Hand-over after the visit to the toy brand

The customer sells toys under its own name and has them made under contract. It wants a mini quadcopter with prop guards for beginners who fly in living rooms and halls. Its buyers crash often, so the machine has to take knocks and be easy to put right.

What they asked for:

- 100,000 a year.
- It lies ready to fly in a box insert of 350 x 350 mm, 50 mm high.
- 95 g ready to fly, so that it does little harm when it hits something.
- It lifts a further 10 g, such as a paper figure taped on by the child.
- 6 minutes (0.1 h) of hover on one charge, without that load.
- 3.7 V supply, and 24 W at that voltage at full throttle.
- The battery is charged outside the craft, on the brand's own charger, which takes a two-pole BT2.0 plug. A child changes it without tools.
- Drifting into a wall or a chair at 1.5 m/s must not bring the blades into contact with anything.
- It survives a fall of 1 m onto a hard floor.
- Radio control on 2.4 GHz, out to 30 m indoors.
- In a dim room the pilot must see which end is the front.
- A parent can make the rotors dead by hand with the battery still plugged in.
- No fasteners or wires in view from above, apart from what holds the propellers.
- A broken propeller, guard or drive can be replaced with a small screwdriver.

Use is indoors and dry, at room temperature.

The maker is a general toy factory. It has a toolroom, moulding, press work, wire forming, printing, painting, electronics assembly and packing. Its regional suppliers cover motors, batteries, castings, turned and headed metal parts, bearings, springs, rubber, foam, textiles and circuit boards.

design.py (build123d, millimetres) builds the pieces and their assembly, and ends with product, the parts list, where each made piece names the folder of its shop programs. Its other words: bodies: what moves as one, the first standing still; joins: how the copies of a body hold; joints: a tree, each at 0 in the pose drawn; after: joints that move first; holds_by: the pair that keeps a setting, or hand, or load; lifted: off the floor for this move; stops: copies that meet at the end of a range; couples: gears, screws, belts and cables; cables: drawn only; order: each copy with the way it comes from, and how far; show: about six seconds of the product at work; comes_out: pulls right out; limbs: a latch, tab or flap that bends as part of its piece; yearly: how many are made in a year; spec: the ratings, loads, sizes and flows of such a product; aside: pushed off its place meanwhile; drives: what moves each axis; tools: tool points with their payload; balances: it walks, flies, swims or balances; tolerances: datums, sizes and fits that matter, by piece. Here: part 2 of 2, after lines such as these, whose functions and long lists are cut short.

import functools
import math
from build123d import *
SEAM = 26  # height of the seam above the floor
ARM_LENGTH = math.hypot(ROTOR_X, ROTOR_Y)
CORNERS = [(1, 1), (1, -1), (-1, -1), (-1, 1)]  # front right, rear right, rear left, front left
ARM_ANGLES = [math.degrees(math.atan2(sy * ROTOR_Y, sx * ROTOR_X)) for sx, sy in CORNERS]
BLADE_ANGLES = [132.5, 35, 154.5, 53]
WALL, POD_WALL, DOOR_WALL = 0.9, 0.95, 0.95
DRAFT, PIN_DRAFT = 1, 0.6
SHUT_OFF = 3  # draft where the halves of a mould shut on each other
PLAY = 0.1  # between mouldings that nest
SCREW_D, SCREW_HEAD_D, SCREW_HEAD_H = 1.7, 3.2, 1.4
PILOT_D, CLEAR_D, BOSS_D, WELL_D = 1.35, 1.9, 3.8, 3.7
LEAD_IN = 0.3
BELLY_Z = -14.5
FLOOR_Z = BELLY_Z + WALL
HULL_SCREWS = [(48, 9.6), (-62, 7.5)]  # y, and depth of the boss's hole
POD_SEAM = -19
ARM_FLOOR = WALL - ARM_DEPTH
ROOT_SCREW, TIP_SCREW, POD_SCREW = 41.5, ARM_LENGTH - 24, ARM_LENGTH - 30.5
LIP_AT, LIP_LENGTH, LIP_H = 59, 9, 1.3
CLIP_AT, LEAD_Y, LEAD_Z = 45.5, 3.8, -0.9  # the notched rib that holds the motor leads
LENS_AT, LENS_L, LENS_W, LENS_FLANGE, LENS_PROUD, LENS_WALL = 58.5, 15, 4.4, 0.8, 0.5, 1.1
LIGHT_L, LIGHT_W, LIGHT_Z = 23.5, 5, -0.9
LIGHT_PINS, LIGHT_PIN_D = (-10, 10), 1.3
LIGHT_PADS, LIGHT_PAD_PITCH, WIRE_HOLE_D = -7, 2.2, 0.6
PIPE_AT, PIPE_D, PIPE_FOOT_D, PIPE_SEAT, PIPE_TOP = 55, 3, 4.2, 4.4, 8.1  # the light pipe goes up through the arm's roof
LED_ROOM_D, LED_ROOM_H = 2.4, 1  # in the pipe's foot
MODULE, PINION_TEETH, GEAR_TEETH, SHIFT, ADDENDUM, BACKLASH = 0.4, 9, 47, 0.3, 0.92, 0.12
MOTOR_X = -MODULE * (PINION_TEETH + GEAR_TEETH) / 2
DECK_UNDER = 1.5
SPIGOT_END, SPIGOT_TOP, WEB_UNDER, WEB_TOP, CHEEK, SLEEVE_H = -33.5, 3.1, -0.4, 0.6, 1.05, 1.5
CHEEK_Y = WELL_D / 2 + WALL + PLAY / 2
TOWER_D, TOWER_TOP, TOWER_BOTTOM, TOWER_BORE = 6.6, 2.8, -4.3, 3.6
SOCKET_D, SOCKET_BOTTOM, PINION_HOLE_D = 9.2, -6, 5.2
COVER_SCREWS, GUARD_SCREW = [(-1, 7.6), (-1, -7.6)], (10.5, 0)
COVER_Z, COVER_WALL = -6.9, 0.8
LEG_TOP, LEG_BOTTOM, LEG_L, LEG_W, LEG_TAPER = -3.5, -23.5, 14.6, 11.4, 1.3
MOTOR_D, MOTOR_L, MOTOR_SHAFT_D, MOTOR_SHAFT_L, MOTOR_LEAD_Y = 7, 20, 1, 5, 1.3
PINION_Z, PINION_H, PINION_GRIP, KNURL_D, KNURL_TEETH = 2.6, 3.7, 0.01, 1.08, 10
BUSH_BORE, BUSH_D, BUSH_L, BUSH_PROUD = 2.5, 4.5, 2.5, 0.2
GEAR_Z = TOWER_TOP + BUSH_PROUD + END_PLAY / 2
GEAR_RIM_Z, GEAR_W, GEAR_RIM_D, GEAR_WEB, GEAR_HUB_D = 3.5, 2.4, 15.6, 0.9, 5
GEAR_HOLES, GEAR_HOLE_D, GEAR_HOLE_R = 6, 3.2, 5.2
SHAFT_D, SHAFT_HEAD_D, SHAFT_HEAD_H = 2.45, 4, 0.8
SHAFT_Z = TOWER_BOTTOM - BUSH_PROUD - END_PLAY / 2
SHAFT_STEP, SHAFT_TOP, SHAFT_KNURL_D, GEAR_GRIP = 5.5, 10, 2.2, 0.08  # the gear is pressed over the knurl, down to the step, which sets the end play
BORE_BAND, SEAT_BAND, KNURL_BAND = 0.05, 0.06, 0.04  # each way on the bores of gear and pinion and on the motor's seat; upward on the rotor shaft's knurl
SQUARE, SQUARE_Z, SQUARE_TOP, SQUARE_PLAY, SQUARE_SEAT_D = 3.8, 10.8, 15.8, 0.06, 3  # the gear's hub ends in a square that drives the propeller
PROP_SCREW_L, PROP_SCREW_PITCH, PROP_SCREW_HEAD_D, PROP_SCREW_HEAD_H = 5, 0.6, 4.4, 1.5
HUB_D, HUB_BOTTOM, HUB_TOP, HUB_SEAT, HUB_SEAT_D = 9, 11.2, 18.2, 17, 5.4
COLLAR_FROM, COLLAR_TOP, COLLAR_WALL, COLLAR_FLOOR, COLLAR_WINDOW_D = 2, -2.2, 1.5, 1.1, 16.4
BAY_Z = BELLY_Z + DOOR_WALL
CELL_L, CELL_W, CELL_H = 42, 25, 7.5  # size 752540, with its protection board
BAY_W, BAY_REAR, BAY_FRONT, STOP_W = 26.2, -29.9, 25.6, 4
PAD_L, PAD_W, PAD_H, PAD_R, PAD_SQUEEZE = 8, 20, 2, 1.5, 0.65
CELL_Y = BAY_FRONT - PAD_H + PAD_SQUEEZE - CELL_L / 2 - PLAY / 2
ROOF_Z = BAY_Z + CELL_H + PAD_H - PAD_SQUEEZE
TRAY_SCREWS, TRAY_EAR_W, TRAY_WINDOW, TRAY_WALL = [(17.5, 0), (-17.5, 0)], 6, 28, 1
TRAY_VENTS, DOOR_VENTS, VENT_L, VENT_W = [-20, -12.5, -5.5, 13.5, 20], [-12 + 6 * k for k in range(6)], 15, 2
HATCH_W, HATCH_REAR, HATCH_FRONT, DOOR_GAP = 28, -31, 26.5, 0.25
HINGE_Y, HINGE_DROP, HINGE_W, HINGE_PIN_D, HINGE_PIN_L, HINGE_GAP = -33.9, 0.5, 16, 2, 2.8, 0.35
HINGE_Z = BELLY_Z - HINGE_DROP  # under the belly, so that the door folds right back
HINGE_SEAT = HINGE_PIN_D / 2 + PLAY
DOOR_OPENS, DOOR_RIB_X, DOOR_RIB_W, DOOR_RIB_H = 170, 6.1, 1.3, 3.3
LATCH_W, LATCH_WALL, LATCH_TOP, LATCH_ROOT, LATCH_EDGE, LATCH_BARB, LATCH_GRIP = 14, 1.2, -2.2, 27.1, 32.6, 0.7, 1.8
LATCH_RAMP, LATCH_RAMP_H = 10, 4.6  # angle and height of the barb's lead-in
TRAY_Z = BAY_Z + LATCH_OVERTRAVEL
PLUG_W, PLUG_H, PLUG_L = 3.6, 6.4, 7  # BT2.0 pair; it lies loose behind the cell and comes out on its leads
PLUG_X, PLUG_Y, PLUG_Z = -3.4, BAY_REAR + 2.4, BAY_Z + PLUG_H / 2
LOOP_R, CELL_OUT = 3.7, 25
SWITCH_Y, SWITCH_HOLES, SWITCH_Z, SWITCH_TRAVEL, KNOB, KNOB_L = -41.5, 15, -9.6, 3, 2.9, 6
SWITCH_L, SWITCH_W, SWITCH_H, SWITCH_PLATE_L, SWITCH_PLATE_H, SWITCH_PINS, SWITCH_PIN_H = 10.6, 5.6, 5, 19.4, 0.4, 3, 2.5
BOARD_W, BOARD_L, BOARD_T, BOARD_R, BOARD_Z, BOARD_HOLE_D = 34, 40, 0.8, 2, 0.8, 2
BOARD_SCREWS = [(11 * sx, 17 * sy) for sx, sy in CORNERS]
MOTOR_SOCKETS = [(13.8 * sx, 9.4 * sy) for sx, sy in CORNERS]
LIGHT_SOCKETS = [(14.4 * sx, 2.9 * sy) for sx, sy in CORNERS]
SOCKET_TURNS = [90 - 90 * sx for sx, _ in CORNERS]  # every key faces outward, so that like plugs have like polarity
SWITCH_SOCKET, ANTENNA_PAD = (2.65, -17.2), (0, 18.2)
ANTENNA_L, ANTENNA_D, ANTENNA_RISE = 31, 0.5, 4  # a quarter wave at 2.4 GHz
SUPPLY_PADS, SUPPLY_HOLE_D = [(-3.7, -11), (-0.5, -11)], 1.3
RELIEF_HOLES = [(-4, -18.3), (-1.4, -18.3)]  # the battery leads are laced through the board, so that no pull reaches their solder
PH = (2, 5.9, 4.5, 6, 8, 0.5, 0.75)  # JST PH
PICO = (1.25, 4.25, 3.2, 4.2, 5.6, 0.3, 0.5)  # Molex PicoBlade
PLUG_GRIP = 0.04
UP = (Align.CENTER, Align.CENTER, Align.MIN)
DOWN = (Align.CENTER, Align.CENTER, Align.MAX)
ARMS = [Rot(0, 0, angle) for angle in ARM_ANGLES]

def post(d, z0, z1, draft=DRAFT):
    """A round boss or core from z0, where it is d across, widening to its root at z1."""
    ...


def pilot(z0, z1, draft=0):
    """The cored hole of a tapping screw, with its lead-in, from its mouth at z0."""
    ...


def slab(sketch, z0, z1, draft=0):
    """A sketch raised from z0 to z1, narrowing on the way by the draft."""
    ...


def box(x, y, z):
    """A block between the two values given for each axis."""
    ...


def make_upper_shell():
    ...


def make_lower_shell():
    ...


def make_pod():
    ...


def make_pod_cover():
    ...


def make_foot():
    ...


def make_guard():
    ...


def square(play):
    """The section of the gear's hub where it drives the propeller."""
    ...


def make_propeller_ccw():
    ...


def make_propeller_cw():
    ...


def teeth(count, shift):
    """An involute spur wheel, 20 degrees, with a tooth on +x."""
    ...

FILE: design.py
@functools.cache
def make_rotor_gear():
    top = GEAR_RIM_Z + GEAR_W
    with BuildPart() as gear:
        add(slab(teeth(GEAR_TEETH, -SHIFT), GEAR_RIM_Z, top))
        add(post(GEAR_RIM_D, top - GEAR_WEB, GEAR_RIM_Z), mode=Mode.SUBTRACT)
        add(post(GEAR_HUB_D, SQUARE_Z, top, PIN_DRAFT))
        add(post(GEAR_HUB_D, GEAR_Z, top))
        add(slab(square(0), SQUARE_TOP, SQUARE_Z, -PIN_DRAFT))
        chamfer(gear.faces().sort_by(Axis.Z)[-1].edges(), LEAD_IN / 2)
        with PolarLocations(GEAR_HOLE_R, GEAR_HOLES):
            add(post(GEAR_HOLE_D, top, top - GEAR_WEB, 0), mode=Mode.SUBTRACT)
        with BuildSketch(Plane.XZ):
            seat, grip = SHAFT_D / 2, (SHAFT_KNURL_D - GEAR_GRIP) / 2
            Polygon((0, GEAR_Z), (seat + LEAD_IN / 2, GEAR_Z), (seat, GEAR_Z + LEAD_IN), (seat, SHAFT_STEP), (grip, SHAFT_STEP + seat - grip),
                    (grip, SHAFT_TOP + LEAD_IN), (0, SHAFT_TOP + LEAD_IN), align=None)
        revolve(axis=Axis.Z, mode=Mode.SUBTRACT)
        add(pilot(SQUARE_TOP, SHAFT_TOP), mode=Mode.SUBTRACT)
    return gear.part


def make_pinion():
    with BuildPart() as pinion:
        add(slab(teeth(PINION_TEETH, SHIFT), 0, PINION_H))
        Cylinder((MOTOR_SHAFT_D - PINION_GRIP) / 2, PINION_H, align=UP, mode=Mode.SUBTRACT)
        Cone(MOTOR_SHAFT_D / 2 + 0.2, 0.3, 0.4, align=UP, mode=Mode.SUBTRACT)
    return pinion.part


def shaft_profile():
    """Radius and height along the rotor shaft, from the rim of its head to its tip."""
    head, journal, knurl = SHAFT_HEAD_D / 2, SHAFT_D / 2, SHAFT_KNURL_D / 2
    return [(head - 0.2, SHAFT_Z - SHAFT_HEAD_H), (head, SHAFT_Z - SHAFT_HEAD_H + 0.2), (head, SHAFT_Z), (journal, SHAFT_Z), (journal, SHAFT_STEP),
            (knurl, SHAFT_STEP + journal - knurl), (knurl, SHAFT_TOP - 2 * LEAD_IN), (knurl - LEAD_IN, SHAFT_TOP)]


def make_rotor_shaft():
    with BuildPart() as shaft:
        with BuildSketch(Plane.XZ):
            Polygon((0, SHAFT_Z - SHAFT_HEAD_H), *shaft_profile(), (0, SHAFT_TOP), align=None)
        revolve(axis=Axis.Z)
    return shaft.part


def make_lens():
    with BuildPart() as lens:
        with BuildSketch():
            SlotOverall(LENS_L + 2 * LENS_FLANGE, LENS_W + 2 * LENS_FLANGE)
        extrude(amount=LENS_WALL)
        with BuildSketch():
            SlotOverall(LENS_L + 0.06, LENS_W + 0.06)
        extrude(amount=-WALL - LENS_PROUD)
        fillet(lens.faces().sort_by(Axis.Z)[0].edges(), LENS_PROUD)
        with BuildSketch(Plane.XY.offset(LENS_WALL)):
            SlotOverall(LENS_L - 2 * LENS_WALL, LENS_W - 2 * LENS_WALL)
        extrude(amount=-WALL - LENS_PROUD, taper=3, mode=Mode.SUBTRACT)
        with BuildSketch(Plane.XY.offset(LENS_WALL)):  # lugs under the light board, so that a finger can't push it in
            with GridLocations(0, LENS_W - 0.6, 1, 2):
                RectangleRounded(2, 1.2, 0.3)
        extrude(amount=LIGHT_Z - PLAY - ARM_FLOOR - LENS_WALL)
    return lens.part


def make_light_pipe():
    """Its shoulder seats under the arm's roof; its foot stands over the light board, so that a finger can't push it in."""
    with BuildPart() as pipe:
        add(post(PIPE_D + 0.06, PIPE_TOP, PIPE_SEAT, PIN_DRAFT))
        fillet(pipe.faces().sort_by(Axis.Z)[-1].edges(), LENS_PROUD)
        add(post(PIPE_FOOT_D, 0, PIPE_SEAT, PIN_DRAFT))
        add(post(LED_ROOM_D, LED_ROOM_H, 0, PIN_DRAFT), mode=Mode.SUBTRACT)
    return pipe.part


def tray_body(wall):
    """The tray's outside (wall = TRAY_WALL), the bay in it (0), or a surface between the two."""
    with BuildSketch(mode=Mode.PRIVATE) as plan:
        with Locations((0, (BAY_REAR + BAY_FRONT) / 2)):
            RectangleRounded(BAY_W + 2 * wall, BAY_FRONT - BAY_REAR + 2 * wall, 0.6 + wall)
    return slab(plan.sketch, TRAY_Z, ROOF_Z + wall, DRAFT)


def tray_notches():
    """The windows in the tray's sides, open at the bottom."""
    window = Trapezoid(TRAY_WINDOW, ROOF_Z - TRAY_Z, 90 - 3 * DRAFT, align=(Align.CENTER, Align.MIN), mode=Mode.PRIVATE)
    return [extrude(Plane((s * (BAY_W / 2 - 1), CELL_Y, TRAY_Z), (0, s, 0), (s, 0, 0)) * window, 12, mode=Mode.PRIVATE) for s in (1, -1)]


@functools.cache
def make_battery_tray():
    notches = tray_notches()
    with BuildPart() as tray:
        add(tray_body(TRAY_WALL))
        with BuildSketch(Plane.XY.offset(ROOF_Z)):
            SlotCenterToCenter(2 * TRAY_SCREWS[0][0], TRAY_EAR_W)
        extrude(amount=TRAY_WALL)
        for s in (1, -1):  # feet on the shell's floor, so that the tray can't rock on its two screws; the rear ones keep the door's pins in their cups
            add(box((s * (LATCH_W / 2 + 1.5), s * (BAY_W / 2 - 1)), (HATCH_FRONT, HATCH_FRONT + 2.5), (FLOOR_Z, TRAY_Z + 1.2)))
            keeper = (s * (HINGE_W / 2 + 2 * DOOR_GAP), s * (HINGE_W / 2 + HINGE_PIN_L - PLAY))
            add(box(keeper, (HINGE_Y - 2, BAY_REAR - 0.7), (FLOOR_Z, TRAY_Z + 1.2)))
            add(box(keeper, (HINGE_Y - 0.9, HINGE_Y + 0.9), (HINGE_Z + HINGE_SEAT, FLOOR_Z)))
        add(tray_body(0), mode=Mode.SUBTRACT)
        add(notches, mode=Mode.SUBTRACT)
        for s in (1, -1):  # stops behind the cell
            with BuildSketch(Plane.XY.offset(ROOF_Z)):
                with Locations((s * (BAY_W / 2 - STOP_W / 2 + 0.3), CELL_Y - CELL_L / 2)):
                    Rectangle(STOP_W, TRAY_WALL + 0.1, align=(Align.CENTER, Align.MAX))
            extrude(amount=BAY_Z + 1 - ROOF_Z, taper=PIN_DRAFT)
        with Locations(*BOARD_SCREWS):
            add(post(BOSS_D, BOARD_Z, ROOF_Z + TRAY_WALL))
            add(pilot(BOARD_Z, ROOF_Z + 0.7), mode=Mode.SUBTRACT)
        with BuildSketch(Plane.XY.offset(ROOF_Z)):
            with Locations(*((0, y) for y in TRAY_VENTS)):
                SlotOverall(VENT_L, 2 * VENT_W)
            with Locations(*TRAY_SCREWS):
                Circle(CLEAR_D / 2)
        extrude(amount=TRAY_WALL, mode=Mode.SUBTRACT)
    return tray.part


def latch_profile(part=0):
    """The U of the door's latch in y and z: its outside (part 0), its slot (1), or a line between. The leg on the door is the stiffer one."""
    stiff, sprung = part * LATCH_WALL, part * DOOR_WALL
    return [(LATCH_ROOT + stiff, BELLY_Z), (LATCH_ROOT + 0.3 + stiff, LATCH_TOP - sprung), (LATCH_EDGE - 1.5 - sprung, LATCH_TOP - sprung), (LATCH_EDGE - 0.15 - sprung, BELLY_Z)]


def latch_width():
    """The latch's two sides, drafted for the steel that shuts across its slot."""
    with BuildPart(mode=Mode.PRIVATE) as sides:
        with BuildSketch(Plane.XZ):
            with Locations((0, BELLY_Z - LATCH_GRIP)):
                Trapezoid(LATCH_W, 20, 90 - SHUT_OFF, align=(Align.CENTER, Align.MIN))
        extrude(amount=-2 * LATCH_EDGE)
    return sides.part


@functools.cache
def make_battery_door():
    rear, front = HATCH_REAR + 0.65, HATCH_FRONT - DOOR_GAP
    leg, tip, catch = LATCH_EDGE - 0.15, LATCH_EDGE + LATCH_BARB, FLOOR_Z + 0.02
    with BuildPart() as latch:
        with BuildSketch(Plane.YZ) as spring:
            Polygon(*latch_profile()[::-1], align=None)
            fillet(spring.vertices().group_by(Axis.Y)[-1], 1.8)
            with BuildSketch(mode=Mode.SUBTRACT) as slot:
                Polygon(*latch_profile(1)[::-1], align=None)
                fillet(slot.vertices().group_by(Axis.Y)[-1], 1.8 - DOOR_WALL - PLAY)
            Polygon((leg - 0.5, catch), (tip, catch), (tip, catch + 0.4), (tip - LATCH_RAMP_H * math.tan(math.radians(LATCH_RAMP)), catch + 0.4 + LATCH_RAMP_H),
                    (leg - 1.1, catch + LATCH_RAMP_H + 2), align=None)
            Polygon((leg - DOOR_WALL, BELLY_Z), (leg - DOOR_WALL, BELLY_Z - LATCH_GRIP), (leg, BELLY_Z - LATCH_GRIP), (leg, catch), (leg - 0.5, catch), align=None)
            Polygon((front - 1, BELLY_Z), (LATCH_ROOT + 0.5, BELLY_Z), (LATCH_ROOT + 0.5, BAY_Z), (front - 1, BAY_Z), align=None)
        extrude(amount=LATCH_W, both=True)
        add(latch_width(), mode=Mode.INTERSECT)
    with BuildPart() as door:
        with BuildSketch(Plane.XY.offset(BELLY_Z)):
            with Locations((0, (rear + front) / 2)):
                RectangleRounded(HATCH_W - 2 * DOOR_GAP, front - rear, 1.3)
            with Locations(*((0, y) for y in DOOR_VENTS)):
                SlotOverall(2 * DOOR_RIB_X - DOOR_RIB_W - 1, VENT_W, mode=Mode.SUBTRACT)
        extrude(amount=DOOR_WALL)
        short = math.radians(180 - DOOR_OPENS)
        heel = HINGE_Y + ((DOOR_RIB_H - HINGE_DROP) * math.cos(short) - HINGE_DROP) / math.sin(short)
        with BuildPart():  # ribs, so that a hard landing can't bow the door out of its latch; folded back, it rests on their heels
            with BuildSketch(Plane.YZ):
                Polygon((HINGE_Y, BELLY_Z), (HINGE_Y, HINGE_Z - 0.3), (heel, BELLY_Z - DOOR_RIB_H), (heel + 4, BELLY_Z - DOOR_RIB_H),
                        (front - 1, BELLY_Z - DOOR_WALL), (LATCH_ROOT + 0.5, BELLY_Z), align=None)
            extrude(amount=HINGE_W / 2, both=True)
            with BuildSketch(Plane.XY.offset(BELLY_Z)):
                with GridLocations(2 * DOOR_RIB_X, 0, 2, 1):
                    Rectangle(DOOR_RIB_W, 2 * BAY_FRONT - 2 * HINGE_Y)
            extrude(amount=-DOOR_RIB_H - 1, taper=DRAFT, mode=Mode.INTERSECT)
        with BuildSketch(Plane.YZ):
            Polygon((HINGE_Y, HINGE_Z), (HINGE_Y + 0.6, HINGE_Z - 0.7), (HINGE_Y + 2, BELLY_Z), (rear + 1, BELLY_Z), (rear + 1, BAY_Z), (HINGE_Y + 0.6, BAY_Z),
                    (HINGE_Y - 0.5, HINGE_Z + 0.8), align=None)
        extrude(amount=HINGE_W / 2, both=True)
        with BuildSketch(Plane.YZ):
            with Locations((HINGE_Y, HINGE_Z)):
                Circle(HINGE_PIN_D / 2)
        extrude(amount=HINGE_W / 2 + HINGE_PIN_L, both=True)
        add(latch.part)
    return door.part


def make_battery_pad():
    with BuildPart() as pad:
        with BuildSketch():
            RectangleRounded(PAD_W, PAD_L, PAD_R)
        extrude(amount=PAD_H)
    return pad.part


def pins(at, kind, along=(0, 1)):
    """Where the two pins of a socket stand."""
    return [(at[0] + s * along[0] * kind[0] / 2, at[1] + s * along[1] * kind[0] / 2) for s in (1, -1)]


def make_main_board():
    holes = [(BOARD_SCREWS, BOARD_HOLE_D), (SUPPLY_PADS + RELIEF_HOLES, SUPPLY_HOLE_D), ([ANTENNA_PAD], WIRE_HOLE_D), (pins(SWITCH_SOCKET, PICO, (1, 0)), PICO[6]),
             ([p for at in MOTOR_SOCKETS for p in pins(at, PH)], PH[6]), ([p for at in LIGHT_SOCKETS for p in pins(at, PICO)], PICO[6])]
    with BuildPart() as board:
        with BuildSketch():
            RectangleRounded(BOARD_W, BOARD_L, BOARD_R)
            for places, d in holes:
                with Locations(*places):
                    Circle(d / 2, mode=Mode.SUBTRACT)
        extrude(amount=BOARD_T)
    return board.part


def make_light_board():
    with BuildPart() as board:
        with BuildSketch():
            RectangleRounded(LIGHT_L, LIGHT_W, 1)
            with Locations(*((x, 0) for x in LIGHT_PINS)):
                Circle(LIGHT_PIN_D / 2, mode=Mode.SUBTRACT)
            with Locations((LIGHT_PADS, LIGHT_PAD_PITCH / 2), (LIGHT_PADS, -LIGHT_PAD_PITCH / 2)):
                Circle(WIRE_HOLE_D / 2, mode=Mode.SUBTRACT)
        extrude(amount=BOARD_T)
    return board.part


# Bought parts


def make_bush():
    with BuildPart() as bush:
        Cylinder(BUSH_D / 2, BUSH_L, align=UP)
        Cylinder(BUSH_BORE / 2, BUSH_L, align=UP, mode=Mode.SUBTRACT)
        chamfer(bush.edges().filter_by(GeomType.CIRCLE), 0.15)
    return bush.part


def make_motor_can():
    with BuildPart() as can:
        Cylinder(MOTOR_D / 2, MOTOR_L, align=DOWN)
        fillet(can.edges().filter_by(GeomType.CIRCLE), 0.3)
        Cylinder(1.2, 0.5, align=UP)
        add(post(MOTOR_SHAFT_D + 0.04, 0.5, 2 - MOTOR_L, 0), mode=Mode.SUBTRACT)
    return can.part


def make_motor_shaft():
    with BuildPart() as shaft:
        add(post(MOTOR_SHAFT_D, 2.05 - MOTOR_L, MOTOR_SHAFT_L, 0))
        chamfer(shaft.faces().sort_by(Axis.Z)[-1].edges(), 0.1)
        with BuildSketch(Plane.XY.offset(PINION_Z - DECK_UNDER + LEAD_IN)):
            Polygon(*(Vector(0.9 * MOTOR_SHAFT_D / 2 if k % 2 else KNURL_D / 2, 0).rotate(Axis.Z, 180 * k / KNURL_TEETH) for k in range(2 * KNURL_TEETH)), align=None)
        extrude(amount=PINION_H - 2 * LEAD_IN)
    return shaft.part


def cross_head_screw(d, length, head_d, head_h, point):
    with BuildPart() as screw:
        Cylinder(head_d / 2, head_h, align=UP)
        fillet(screw.faces().sort_by(Axis.Z)[-1].edges(), 0.55 * head_h)
        Cylinder(d / 2, length - point, align=DOWN)
        with Locations((0, 0, point - length)):
            Cone(max(d / 2 - point, 0.15), d / 2, point, align=DOWN)
        for turn in (0, 90):
            with BuildSketch(Plane.XZ.rotated((0, 0, turn))):
                Polygon((-0.3 * head_d, head_h), (-0.3, 0.3), (0.3, 0.3), (0.3 * head_d, head_h), align=None)
            extrude(amount=0.07 * head_d, both=True, mode=Mode.SUBTRACT)
    return screw.part


def make_propeller_screw():
    return cross_head_screw(SCREW_D, PROP_SCREW_L, PROP_SCREW_HEAD_D, PROP_SCREW_HEAD_H, 0.4)


def tapping_screw(length):
    return cross_head_screw(SCREW_D, length, SCREW_HEAD_D, SCREW_HEAD_H, 0.8 * SCREW_D)


def make_battery():
    with BuildPart() as cell:
        Box(CELL_W, CELL_L, CELL_H, align=UP)
        fillet(cell.edges().filter_by(Axis.Y), 1.5)
    return cell.part


def make_battery_socket():
    with BuildPart() as socket:
        Box(PLUG_L, PLUG_W, PLUG_H, align=(Align.MAX, Align.CENTER, Align.CENTER))
        with BuildSketch(Plane.YZ):
            RectangleRounded(PLUG_W - 1, PLUG_H - 1, 0.3)
            with Locations((PLUG_W / 2 - 0.5, PLUG_H / 2 - 0.5)):  # the key
                Rectangle(1.4, 1.4, rotation=45, mode=Mode.SUBTRACT)
        extrude(amount=-PLUG_L / 2, mode=Mode.SUBTRACT)
    return socket.part


def make_battery_plug():
    with BuildPart() as plug:
        Box(PLUG_L - 2, PLUG_W, PLUG_H, align=(Align.MIN, Align.CENTER, Align.CENTER))
        with BuildSketch(Plane.YZ):
            RectangleRounded(PLUG_W - 1 + PLUG_GRIP, PLUG_H - 1 + PLUG_GRIP, 0.3)
            with Locations((PLUG_W / 2 - 0.5, PLUG_H / 2 - 0.5)):
                Rectangle(1.4, 1.4, rotation=45, mode=Mode.SUBTRACT)
        extrude(amount=0.2 - PLUG_L / 2)
    return plug.part


def plug_section(kind, grip=0):
    """A plug's section, with the rib that keys it."""
    with BuildSketch(mode=Mode.PRIVATE) as section:
        Rectangle(kind[2] - 1.2 + grip, kind[1] - 1 + grip)
        Rectangle(kind[2] / 2, 0.8, align=(Align.MIN, Align.CENTER))
    return section.sketch


def header(kind):
    with BuildPart() as socket:
        Box(kind[2], kind[1], kind[3], align=UP)
        add(slab(plug_section(kind), 1.2, kind[3]), mode=Mode.SUBTRACT)
        with Locations(*pins((0, 0), kind)):
            Cylinder(kind[5] / 2, BOARD_T + 1.2, align=DOWN)
    return socket.part


def housing(kind):
    with BuildPart() as plug:
        add(slab(plug_section(kind, PLUG_GRIP), 1.2, kind[4]))
        with Locations((0, 0, kind[4])):
            Box(kind[2] - 1.2 + PLUG_GRIP, kind[1], 0.7, align=DOWN)
    return plug.part


def make_antenna():
    with BuildPart() as antenna:
        with BuildLine(Plane.YZ):
            FilletPolyline((0, -BOARD_T - 0.5), (0, ANTENNA_RISE), (ANTENNA_L - ANTENNA_RISE, ANTENNA_RISE), radius=2)
        with BuildSketch(Plane.XY.offset(-BOARD_T - 0.5)):
            Circle(ANTENNA_D / 2)
        sweep()
    return antenna.part


def make_switch_body():
    with BuildPart() as switch:
        Box(SWITCH_L, SWITCH_W, SWITCH_H, align=UP)
        with BuildSketch():
            RectangleRounded(SWITCH_PLATE_L, SWITCH_W, 1)
            with GridLocations(SWITCH_HOLES, 0, 2, 1):
                Circle(1.05, mode=Mode.SUBTRACT)
        extrude(amount=SWITCH_PLATE_H)
        with Locations((0, 0, SWITCH_H)):
            with GridLocations(SWITCH_PINS, 0, 3, 1):
                Box(0.4, 1.4, SWITCH_PIN_H, align=UP)
        Box(KNOB + SWITCH_TRAVEL, KNOB + 0.1, 1, align=UP, mode=Mode.SUBTRACT)
        with Locations((0, 0, 1)):
            Box(KNOB + SWITCH_TRAVEL + 2, KNOB + 1.1, 1.6, align=UP, mode=Mode.SUBTRACT)
    return switch.part


def make_switch_slider():
    with BuildPart() as slider:
        with Locations((0, 0, 1.05)):
            Box(KNOB + 2, KNOB + 1, 1.5, align=UP)
            Box(KNOB, KNOB, KNOB_L + 1.05, align=DOWN)
    return slider.part


# Places in the product
DECK = Pos(0, 0, SEAM)
FLIP = Rot(180, 0, 0)
ON_ARMS = [DECK * turn for turn in ARMS]
PODS = [place * Pos(ARM_LENGTH, 0) for place in ON_ARMS]
MOTORS = [pod * Pos(MOTOR_X, 0, DECK_UNDER) for pod in PODS]
ROTORS = [pod * Rot(0, 0, blade - angle) for pod, blade, angle in zip(PODS, BLADE_ANGLES, ARM_ANGLES)]
RATIO = GEAR_TEETH / PINION_TEETH
ARMATURES = [motor * Rot(0, 0, 180 / PINION_TEETH - (blade - angle - 180) * RATIO) for motor, blade, angle in zip(MOTORS, BLADE_ANGLES, ARM_ANGLES)]
BOARD_TOP = BOARD_Z + BOARD_T
MOTOR_PORTS = [DECK * Pos(*at, BOARD_TOP) * Rot(0, 0, turn) for at, turn in zip(MOTOR_SOCKETS, SOCKET_TURNS)]
SMALL_PORTS = [DECK * Pos(*at, BOARD_TOP) * Rot(0, 0, turn) for at, turn in zip([*LIGHT_SOCKETS, SWITCH_SOCKET], [*SOCKET_TURNS, -90])]
PLUG_PLACE = DECK * Pos(PLUG_X, PLUG_Y, PLUG_Z) * Rot(0, 0, 180)
# The cell squeezes both pads by a third; they stand at their free thickness
PAD_PLACES = [DECK * Pos(0, CELL_Y, ROOF_Z - PAD_H), DECK * Pos(0, BAY_FRONT, BAY_Z) * Rot(90 + DRAFT, 0, 0) * Pos(0, PAD_L / 2 + 0.3)]
SHELL_SCREW_PLACES = [place * Pos(0, 0, -WALL) * FLIP for place in (*(on * Pos(ROOT_SCREW, 0) for on in ON_ARMS), *(DECK * Pos(0, y) for y, _ in HULL_SCREWS))]
POD_SCREW_PLACES = [place * Pos(POD_SCREW, 0, WEB_TOP) for place in ON_ARMS]
COVER_SCREW_PLACES = [pod * Pos(x, y, COVER_Z) * FLIP for pod in PODS for x, y in COVER_SCREWS]
TRAY_SCREW_PLACES = [DECK * Pos(x, y, ROOF_Z + TRAY_WALL) for x, y in TRAY_SCREWS]
BOARD_SCREW_PLACES = [DECK * Pos(x, y, BOARD_TOP) for x, y in BOARD_SCREWS]
SWITCH_SCREW_PLACES = [DECK * Pos(s * SWITCH_HOLES / 2, SWITCH_Y, SWITCH_Z + SWITCH_PLATE_H) for s in (1, -1)]

if __name__ == "__main__":
    pod, cover, foot, bush, lens, light = make_pod(), make_pod_cover(), make_foot(), make_bush(), make_lens(), make_light_board()
    pipe = make_light_pipe()
    can, motor_shaft, pinion, gear, shaft = make_motor_can(), make_motor_shaft(), make_pinion(), make_rotor_gear(), make_rotor_shaft()
    ccw, cw, propeller_screw, pad = make_propeller_ccw(), make_propeller_cw(), make_propeller_screw(), make_battery_pad()
    short_screw, screw, long_screw = tapping_screw(4), tapping_screw(5), tapping_screw(6)
    motor_socket, motor_plug, small_socket, small_plug = header(PH), housing(PH), header(PICO), housing(PICO)
    assembly = Compound(children=[
        DECK * make_lower_shell(),  # Lower shell-1
        DECK * make_upper_shell(),  # Upper shell-1
        DECK * make_guard(),  # Guard-1
        *[place * pod for place in PODS],  # Pod
        *[place * cover for place in PODS],  # Pod cover
        *[place * Pos(MOTOR_X, 0, LEG_BOTTOM) * foot for place in PODS],  # Foot
        *[place * Pos(0, 0, z) * bush for place in PODS for z in (TOWER_TOP + BUSH_PROUD - BUSH_L, TOWER_BOTTOM - BUSH_PROUD)],  # Bush
        *[place * can for place in MOTORS[0::2]],  # Motor can CW
        *[place * can for place in MOTORS[1::2]],  # Motor can CCW
        *[place * motor_shaft for place in ARMATURES[0::2]],  # Motor shaft CW
        *[place * motor_shaft for place in ARMATURES[1::2]],  # Motor shaft CCW
        *[place * Pos(0, 0, PINION_Z - DECK_UNDER) * pinion for place in ARMATURES],  # Pinion
        *[place * shaft for place in ROTORS],  # Rotor shaft
        *[place * gear for place in ROTORS],  # Rotor gear
        *[place * ccw for place in ROTORS[0::2]],  # Propeller CCW
        *[place * cw for place in ROTORS[1::2]],  # Propeller CW
        *[place * Pos(0, 0, HUB_SEAT) * propeller_screw for place in ROTORS],  # Propeller screw
        *[place * Pos(LENS_AT, 0, ARM_FLOOR) * lens for place in ON_ARMS[0::3]],  # Front lens
        *[place * Pos(LENS_AT, 0, ARM_FLOOR) * lens for place in ON_ARMS[1:3]],  # Rear lens
        *[place * Pos(PIPE_AT, 0) * pipe for place in ON_ARMS[0::3]],  # Front light pipe
        *[place * Pos(PIPE_AT, 0) * pipe for place in ON_ARMS[1:3]],  # Rear light pipe
        *[place * Pos(LENS_AT, 0, LIGHT_Z + BOARD_T) * FLIP * light for place in ON_ARMS],  # Light board
        DECK * make_battery_tray(),  # Battery tray-1
        DECK * make_battery_door(),  # Battery door-1
        *[place * pad for place in PAD_PLACES],  # Battery pad
        DECK * Pos(0, CELL_Y, BAY_Z) * make_battery(),  # Battery-1
        PLUG_PLACE * make_battery_socket(),  # Battery socket-1
        PLUG_PLACE * make_battery_plug(),  # Battery plug-1
        DECK * Pos(0, 0, BOARD_Z) * make_main_board(),  # Main board-1
        DECK * Pos(*ANTENNA_PAD, BOARD_TOP) * make_antenna(),  # Antenna-1
        *[place * motor_socket for place in MOTOR_PORTS],  # Motor socket
        *[place * motor_plug for place in MOTOR_PORTS],  # Motor plug
        *[place * small_socket for place in SMALL_PORTS],  # Small socket
        *[place * small_plug for place in SMALL_PORTS],  # Small plug
        DECK * Pos(0, SWITCH_Y, SWITCH_Z) * make_switch_body(),  # Switch body-1
        DECK * Pos(SWITCH_TRAVEL / 2, SWITCH_Y, SWITCH_Z) * make_switch_slider(),  # Switch slider-1
        *[place * screw for place in SHELL_SCREW_PLACES + COVER_SCREW_PLACES + TRAY_SCREW_PLACES + BOARD_SCREW_PLACES + POD_SCREW_PLACES],  # Shell screw
        *[place * Pos(TIP_SCREW, 0, WEB_UNDER - WALL) * FLIP * long_screw for place in ON_ARMS],  # Arm screw
        *[place * short_screw for place in SWITCH_SCREW_PLACES],  # Switch screw
        *[place * Pos(*GUARD_SCREW, COVER_Z - COLLAR_FLOOR) * FLIP * long_screw for place in PODS],  # Guard screw
    ])


def spot(place, *point):
    return [round(v, 3) for v in (place * Pos(*point)).position]


def lead(d, colour, *stations, on_cell=0):
    """A wire through (place, point, direction) stations; the first `on_cell` of them come out with the cell."""
    way = lambda place, direction: [round(v, 3) for v in (Vector(spot(place, *direction)) - place.position).normalized()]
    through = [["cell" if k < on_cell else "frame", spot(place, *point), way(place, direction)] for k, (place, point, direction) in enumerate(stations)]
    return {"d": d, "finish": f"{colour} plastic", "through": through}


def arm_leads(k):
    """The two leads of one motor and the two of its arm light, to their plugs on the main board."""
    (sx, sy), on_arm, on_pod, leads = CORNERS[k], ON_ARMS[k], PODS[k], []
    end, up, down, inward = DECK_UNDER - MOTOR_L, (0, 0, 1), (0, 0, -1), (-1, 0, 0)
    beside = CHEEK_Y + CHEEK + 0.6  # between the spigot and the arm's wall
    for s, colour in zip((1, -1), ("red", "blue") if sx == sy else ("white", "black")):
        x, y = pins(MOTOR_SOCKETS[k], PH, (0, s * sx))[0]
        top = BOARD_TOP + PH[4]
        leads.append(lead(0.6, colour, (on_pod, (MOTOR_X, s * MOTOR_LEAD_Y, end), down), (on_pod, (MOTOR_X, s * 3.3, end - 2.1), (0, s, 0)),
                          (on_pod, (MOTOR_X, s * 5.3, end), up), (on_pod, (MOTOR_X, s * 5.3, -5), up), (on_pod, (-15, s * beside, -1.4), (-1, 0, 0.1)),
                          (on_pod, (POD_SEAM - 1, s * beside, LEAD_Z - 0.3), inward), (on_pod, (SPIGOT_END, s * beside, LEAD_Z - 0.3), inward),
                          (on_arm, (LIP_AT + LIP_LENGTH / 2, s * LEAD_Y, LEAD_Z), inward),
                          (on_arm, (CLIP_AT, s * LEAD_Y, LEAD_Z), inward), (on_arm, (ROOT_SCREW - 3, s * LEAD_Y, LEAD_Z), inward),
                          (on_arm, (28, s * 1.6, 4.5), (-1, 0, 1)), (DECK, (x + sx, y + 2.6 * sy, top + 2.6), (-0.35 * sx, -sy, 0)), (DECK, (x, y, top), down)))
    for s, colour in ((-1, "red"), (1, "black")):
        x, y = pins(LIGHT_SOCKETS[k], PICO, (0, s * sx))[0]
        top, pad = BOARD_TOP + PICO[4], LENS_AT + LIGHT_PADS
        leads.append(lead(0.5, colour, (on_arm, (pad, s * LIGHT_PAD_PITCH / 2, LIGHT_Z + BOARD_T), up), (on_arm, (pad - 3.4, s * 1.6, 2.3), (-1, 0.2 * s, 0)),
                          (on_arm, (ROOT_SCREW, s * 2.9, 2.3), inward), (on_arm, (33, s * 1.2, 1.8), inward),
                          (DECK, (sx * (19.6 - 0.5 * s * sx * sy), 11 * sy, 4.5), (0, -sy, 0.4)), (DECK, (x + 2.2 * sx, y + 0.8 * sy, top + 2.2), (-sx, -0.45 * sy, 0)), (DECK, (x, y, top), down)))
    return leads

def body_leads():
    """The leads of the battery, of its socket and of the switch."""
    up, down, leads = (0, 0, 1), (0, 0, -1), []
    left, right, turn, front = (-1, 0, 0), (1, 0, 0), BAY_W / 2 - LOOP_R - 0.9, PLUG_Y + 2 * LOOP_R
    for s, colour, pad, hole in zip((-1, 1), ("red", "black"), SUPPLY_PADS, RELIEF_HOLES):
        z, high = PLUG_Z + 1.5 * s, ROOF_Z - 1.6 + 0.7 * s
        leads.append(lead(1.2, colour, (DECK, (3, CELL_Y - CELL_L / 2, z - 1), (-1, -1, 0)), (DECK, (-2, front, z), left), (DECK, (-turn, front, z), left),
                          (DECK, (-turn - LOOP_R, PLUG_Y + LOOP_R, z), (0, -1, 0)), (DECK, (PLUG_X - PLUG_L + 2, PLUG_Y, z), right), on_cell=5))
        # the socket's pigtail is 35 long below the board, so that the pair hangs 20 under the belly, where each half can be pinched
        arch = ((pad[0] + hole[0]) / 2, (pad[1] + hole[1]) / 2, BOARD_TOP + LOOP_R)
        leads.append(lead(1.2, colour, (DECK, (PLUG_X + PLUG_L, PLUG_Y, z), right), (DECK, (turn, PLUG_Y, z), right), (DECK, (turn + LOOP_R, PLUG_Y + LOOP_R, (z + high) / 2), (0, 1, 0.4)),
                          (DECK, (turn, front, high), left), (DECK, (hole[0] + 5, front, high), left), (DECK, (*hole, BOARD_Z), up), (DECK, (*hole, BOARD_TOP), up),
                          (DECK, arch, (0, 1, 0)), (DECK, (*pad, BOARD_TOP), down), on_cell=1))
    for pin, (x, y) in zip((SWITCH_PINS, 0), pins(SWITCH_SOCKET, PICO, (1, 0))):
        top = BOARD_TOP + PICO[4]
        leads.append(lead(0.5, "yellow", (DECK, (pin, SWITCH_Y, SWITCH_Z + SWITCH_H + SWITCH_PIN_H), up), (DECK, (x, y - 4, top + 3.5), (0, 1, 0)), (DECK, (x, y, top), down)))
    return leads


def copies(name, first, last):
    return [f"{name}-{k}" for k in range(first, last + 1)]


def put(names, way=None, travel=30):
    step = {"put": [names] if isinstance(names, str) else names}
    return {**step, "from": way, "travel": travel} if way else step


def moulded(folder, material, finish="#1c1c24 plastic"):
    return {"folder": folder, "material": material, "finish": finish}


def press_bore(x, z, band):
    return {"at": [x, 0, z], "size": [-band, band]}


ROTOR_NAMES = ["front right", "rear right", "rear left", "front left"]
PROPELLERS = ["Propeller CCW-1", "Propeller CW-1", "Propeller CCW-2", "Propeller CW-2"]
LENSES = ["Front lens-1", "Front lens-2", "Rear lens-1", "Rear lens-2"]
PIPES = ["Front light pipe-1", "Front light pipe-2", "Rear light pipe-1", "Rear light pipe-2"]
ON_BOARD = [*copies("Motor socket", 1, 4), *copies("Small socket", 1, 5), "Antenna-1"]
SENSES = [[0, 0, sx * sy] for sx, sy in CORNERS]
FOUR = range(1, 5)
ABOVE, BELOW = [0, 0, 1], [0, 0, -1]
MOTOR = "coreless DC motor 7 x 20 mm for one cell, 4 V 1.6 A 32000 rpm under load, knurled 1 mm shaft"
MOTOR_KINDS = {"CW": f"{MOTOR}, clockwise (red and blue leads)", "CCW": f"{MOTOR}, anticlockwise (white and black leads)"}
CANS, SPINDLES = ({k: f"Motor {part} {'CW' if k % 2 else 'CCW'}-{(k + 1) // 2}" for k in FOUR} for part in ("can", "shaft"))  # each turns against its rotor
SWITCH = "slide switch SS-12F15 G6, 0.5 A 50 V"
DOOR_ASIDE = {"Battery door-1": [0, 0, -50]}
ROTOR_RPM, ROTOR_TORQUE = 6000, 0.0045

product = {
    "name": "Toy quadcopter with propeller guard",
    "yearly": 100000,
    "pieces": {
        "Lower shell": moulded("lower_shell", "PP"),
        "Upper shell": moulded("upper_shell", "PP"),
        "Guard": moulded("guard", "PP"),
        "Pod": moulded("pod", "ABS"),
        "Pod cover": moulded("pod_cover", "PP"),
        "Foot": moulded("foot", "TPE", "black rubber"),
        "Propeller CCW": moulded("propeller_ccw", "PP", "#2a2b33 plastic"),
        "Propeller CW": moulded("propeller_cw", "PP", "#2a2b33 plastic"),
        "Rotor gear": moulded("rotor_gear", "acetal (POM)"),
        "Pinion": moulded("pinion", "PA6"),
        "Front lens": moulded("lens", "PC", "#20b040 plastic"),
        "Rear lens": moulded("lens", "PC", "#d02020 plastic"),
        "Front light pipe": moulded("light_pipe", "PC", "#20b040 plastic"),
        "Rear light pipe": moulded("light_pipe", "PC", "#d02020 plastic"),
        "Battery tray": moulded("battery_tray", "ABS"),
        "Battery door": moulded("battery_door", "ABS"),
        "Battery pad": {"folder": "battery_pad", "material": "foam", "finish": "black foam"},
        "Bush": {"bought": "oil-filled sintered bronze bush 2.5 x 4.5 x 2.5", "material": "sintered bronze", "finish": "bronze", "grams": 0.18},
        "Rotor shaft": {"folder": "rotor_shaft", "material": "cold-heading steel C10C", "finish": "nickel"},
        "Main board": {"folder": "main_board", "material": "FR4", "finish": "green plastic"},
        "Light board": {"folder": "light_board", "material": "FR4", "finish": "white plastic"},
        **{f"Motor can {sense}": {"bought": kind, "material": "steel", "finish": "nickel", "grams": 3.05} for sense, kind in MOTOR_KINDS.items()},
        **{f"Motor shaft {sense}": {"bought": kind, "material": "steel", "finish": "chrome", "grams": 0.15} for sense, kind in MOTOR_KINDS.items()},
        "Battery": {"bought": "lithium-polymer pouch cell 752540, 3.7 V 500 mAh 25C, with protection circuit and thermistor", "finish": "aluminium", "grams": 14},
        "Battery socket": {"bought": "BT2.0 socket, 2 poles, 9 A", "material": "PA6", "finish": "white plastic", "grams": 0.25},
        "Battery plug": {"bought": "BT2.0 plug, 2 poles, 9 A", "material": "PA6", "finish": "white plastic", "grams": 0.25},
        "Antenna": {"bought": "2.4 GHz quarter-wave wire antenna, 0.5 x 31 mm", "material": "copper", "finish": "grey plastic", "grams": 0.05},
        "Motor socket": {"bought": "JST B2B-PH-K header, 2 poles, 2 A", "material": "PA6", "finish": "white plastic", "grams": 0.12},
        "Motor plug": {"bought": "JST PHR-2 plug, 2 poles, 2 A", "material": "PA6", "finish": "white plastic", "grams": 0.1},
        "Small socket": {"bought": "Molex PicoBlade 53047-0210 header, 2 poles, 1 A", "material": "PA6", "finish": "white plastic", "grams": 0.05},
        "Small plug": {"bought": "Molex PicoBlade 51021-0200 plug, 2 poles, 1 A", "material": "PA6", "finish": "white plastic", "grams": 0.03},
        "Switch body": {"bought": SWITCH, "material": "steel", "finish": "nickel", "grams": 0.7},
        "Switch slider": {"bought": SWITCH, "material": "PA6", "finish": "black plastic", "grams": 0.1},
        "Propeller screw": {"bought": "washer-head cross tapping screw for plastics 1.7 x 5, nickel plated", "material": "steel", "finish": "chrome", "grams": 0.2,
                            "threads": [{"male": True, "d": SCREW_D, "pitch": -PROP_SCREW_PITCH, "from": [0, 0, 0], "to": [0, 0, -PROP_SCREW_L]}]},
        "Switch screw": {"bought": "TAPPING 1.7x4"},
        "Shell screw": {"bought": "TAPPING 1.7x5"},
        "Arm screw": {"bought": "TAPPING 1.7x6"},
        "Guard screw": {"bought": "TAPPING 1.7x6"},
    },
    "bodies": {
        "frame": ["Lower shell-1"],
        **{f"{name} rotor": [f"Rotor shaft-{k}", f"Rotor gear-{k}", propeller, f"Propeller screw-{k}"] for k, name, propeller in zip(FOUR, ROTOR_NAMES, PROPELLERS)},
        **{f"{name} armature": [SPINDLES[k], f"Pinion-{k}"] for k, name in zip(FOUR, ROTOR_NAMES)},
        "door": ["Battery door-1"],
        "slider": ["Switch slider-1"],
        "cell": ["Battery-1", "Battery plug-1", "Battery socket-1"],
    },
    "joins": [
        *([f"Bush-{k}", f"Pod-{(k + 1) // 2}", "press"] for k in range(1, 9)),
        *([CANS[k], f"Pod-{k}", "press"] for k in FOUR),
        *([f"Pinion-{k}", SPINDLES[k], "press"] for k in FOUR),
        *([f"Rotor gear-{k}", f"Rotor shaft-{k}", "press"] for k in FOUR),
        *([f"Foot-{k}", f"Pod cover-{k}", "snap"] for k in FOUR),
        *([copy, "Lower shell-1", "press"] for copy in LENSES),
        *([copy, "Upper shell-1", "press"] for copy in PIPES),
        *([copy, "Main board-1", "solder"] for copy in ON_BOARD),
        *([f"Motor plug-{k}", f"Motor socket-{k}", "press"] for k in FOUR),
        *([f"Small plug-{k}", f"Small socket-{k}", "press"] for k in range(1, 6)),
        ["Battery plug-1", "Battery socket-1", "press"],
        *([copy, "Battery tray-1", "glue"] for copy in copies("Battery pad", 1, 2)),
    ],
    # The drives' press fits stay tight at both ends of their bands: the gear's alone holds the propeller against its lift
    "tolerances": {
        "Rotor gear": {"features": [press_bore(0, (SHAFT_STEP + SHAFT_TOP) / 2, BORE_BAND)]},
        "Rotor shaft": {"features": [{"at": [SHAFT_KNURL_D / 2, 0, (SHAFT_STEP + SHAFT_TOP) / 2], "size": [0, KNURL_BAND]}]},
        "Pinion": {"features": [press_bore(0, PINION_H / 2, BORE_BAND)]},
        "Pod": {"features": [press_bore(MOTOR_X, (SOCKET_BOTTOM + DECK_UNDER) / 2, SEAT_BAND)]},
    },
    "joints": [
        *({"name": name, "type": "hinge", "on": "frame", "moves": f"{name} rotor", "at": spot(place, 0, 0, 0), "axis": sense} for name, place, sense in zip(ROTOR_NAMES, PODS, SENSES)),
        *({"name": f"{name} motor", "type": "hinge", "on": "frame", "moves": f"{name} armature", "at": spot(place, 0, 0, 0), "axis": sense} for name, place, sense in zip(ROTOR_NAMES, MOTORS, SENSES)),
        {"name": "battery door", "type": "hinge", "on": "frame", "moves": "door", "at": spot(DECK, 0, HINGE_Y, HINGE_Z), "axis": [-1, 0, 0], "range": [0, DOOR_OPENS],
         "after": {"latch": 6}, "lifted": True, "holds_by": ["latch", "Lower shell-1"]},
        # The cell comes out with plug and socket, which hang on the pigtail and are parted outside the bay
        {"name": "battery", "type": "slide", "on": "frame", "moves": "cell", "at": spot(DECK, 0, CELL_Y, BAY_Z), "axis": BELOW, "range": [0, CELL_OUT],
         "after": {"latch": 6, "battery door": DOOR_OPENS}, "lifted": True, "comes_out": True, "holds_by": ["Battery-1", "Battery pad-2"]},
        {"name": "power", "type": "slide", "on": "frame", "moves": "slider", "at": spot(DECK, SWITCH_TRAVEL / 2, SWITCH_Y, SWITCH_Z), "axis": [-1, 0, 0], "range": [0, SWITCH_TRAVEL],
         "holds_by": ["Switch slider-1", "Switch body-1"]},
    ],
    "limbs": [{"name": "latch", "of": "Battery door-1", "box": [[-LATCH_W, LATCH_EDGE - 2.9, BELLY_Z - LATCH_GRIP - 1], [LATCH_W, LATCH_EDGE + 2, LATCH_TOP - 1.2]],
               "at": spot(DECK, 0, LATCH_EDGE - 2, LATCH_TOP - 1.2), "axis": [-1, 0, 0], "range": [0, 6]}],
    "stops": [
        # Shut, the door lies between its barb and the cell, which the upper pad presses on it
        {"joint": "battery door", "at": 0, "between": ["Battery door-1", "Battery-1"]},
        {"joint": "battery door", "at": DOOR_OPENS, "between": ["Battery door-1", "Lower shell-1"]},
        *({"joint": "power", "at": at, "between": ["Switch slider-1", "Switch body-1"]} for at in (0, SWITCH_TRAVEL)),
    ],
    "couples": [{"follows": f"{name} motor", "drive": name, "ratio": -RATIO, "between": [f"Pinion-{k}", f"Rotor gear-{k}"]} for k, name in zip(FOUR, ROTOR_NAMES)],
    "drives": [{"joint": name, "by": [CANS[k], SPINDLES[k]], "rated": ROTOR_TORQUE, "peak": 0.005, "speed": 6 * ROTOR_RPM, "brake": False} for k, name in zip(FOUR, ROTOR_NAMES)],
    # There is no hook: a load is taped under the belly
    "tools": [{"on": "Lower shell-1", "at": spot(DECK, 0, 0, BELLY_Z), "payload_kg": 0.01}],
    "balances": True,
    # Rails: BAT, 3.7 V from the cell, 6.4 A at full throttle, by the red and black 22 AWG leads and the BT2.0 pair to J1, for motors and lights.
    #        ON, BAT behind the slide switch, 40 mA, for the regulator U4. +3V0, 40 mA, from U4, for the chips and the gates.
    # Motors: Q1 to Q4 (60 A each, rated for 3 V on the gate, with flyback diodes) by J2 to J5 and two 30 AWG leads an arm, 1.6 A each. No brakes or encoders.
    #         The shunts R12 to R15 give U1 each motor's current, through a filter: it holds the mean to the plugs' 2 A, and stops all four if a blocked rotor (3 A) lasts 0.2 s.
    # Lights: Q5 by J6 to J9 and two leads an arm, 18 mA each: 9 mA for the LED on each face of the light board, by its own resistor.
    # Sensors: gyroscope and accelerometer U2 on I2C; cell voltage by a divider, and the motors' currents, on U1's converter; radio U3 on SPI, with its wire antenna.
    # Stop: the slide switch, by J10 and the yellow leads, takes the supply from the gates, whose pull-downs then cut all drives.
    "cables": [*(wire for k in range(4) for wire in arm_leads(k)), *body_leads()],
    "order": [
        put("Lower shell-1"),
        put(LENSES, ABOVE),
        put(copies("Light board", 1, 4), ABOVE),
        put(["Switch body-1", "Switch slider-1"], ABOVE),
        put(copies("Switch screw", 1, 2), ABOVE),
        put("Battery door-1", ABOVE),
        {"group": "tray", "steps": [put("Battery tray-1"), put(copies("Battery pad", 1, 2), BELOW)]},
        put("@tray", ABOVE),
        put(copies("Shell screw", 15, 16), ABOVE),
        {"group": "board", "steps": [put("Main board-1"), put(ON_BOARD, ABOVE)]},
        put("@board", ABOVE),
        put(copies("Shell screw", 17, 20), ABOVE),
        *(step for k in FOUR for step in (
            {"group": f"motor {k}", "steps": [put([CANS[k], SPINDLES[k]]), put(f"Pinion-{k}", ABOVE)]},
            {"group": f"drive {k}", "steps": [put(f"Pod-{k}"), put(f"Bush-{2 * k - 1}", ABOVE), put(f"Bush-{2 * k}", BELOW), put(f"@motor {k}", BELOW),
                                              put(f"Rotor shaft-{k}", BELOW), put(f"Rotor gear-{k}", ABOVE)]},
            put(f"@drive {k}", ABOVE, 40),
            put(f"Shell screw-{20 + k}", ABOVE))),
        put(copies("Motor plug", 1, 4) + copies("Small plug", 1, 5), ABOVE),
        {"group": "canopy", "steps": [put("Upper shell-1"), put(PIPES, BELOW)]},
        put("@canopy", ABOVE),
        put(copies("Shell screw", 1, 6) + copies("Arm screw", 1, 4), BELOW),
        put(copies("Pod cover", 1, 4), BELOW),
        put(copies("Shell screw", 7, 14), BELOW),
        put(copies("Foot", 1, 4), BELOW),
        put("Guard-1", BELOW, 45),
        put(copies("Guard screw", 1, 4), BELOW),
        put(PROPELLERS, ABOVE),
        put(copies("Propeller screw", 1, 4), ABOVE),
        {"group": "plugs", "steps": [put("Battery socket-1"), put("Battery plug-1", [-1, 0, 0], 10)]},
        {**put("Battery-1", BELOW, 20), "aside": DOOR_ASIDE},
        {**put("@plugs", BELOW, 20), "aside": DOOR_ASIDE},
    ],
    "show": [
        {"light": True, "seconds": 0.5},
        {"move": {name: 360 for name in ROTOR_NAMES}, "seconds": 1.5},
        {"move": {name: 1800 for name in ROTOR_NAMES}, "seconds": 2, "steady": True},
        {"move": dict(zip(ROTOR_NAMES, (3600, 2880, 3600, 2880))), "seconds": 2, "steady": True},
    ],
    "spec": {"grams": 95, "size": [295, 310, None], "volts": 3.7, "watts": 24, "run_hours": 0.1},
}
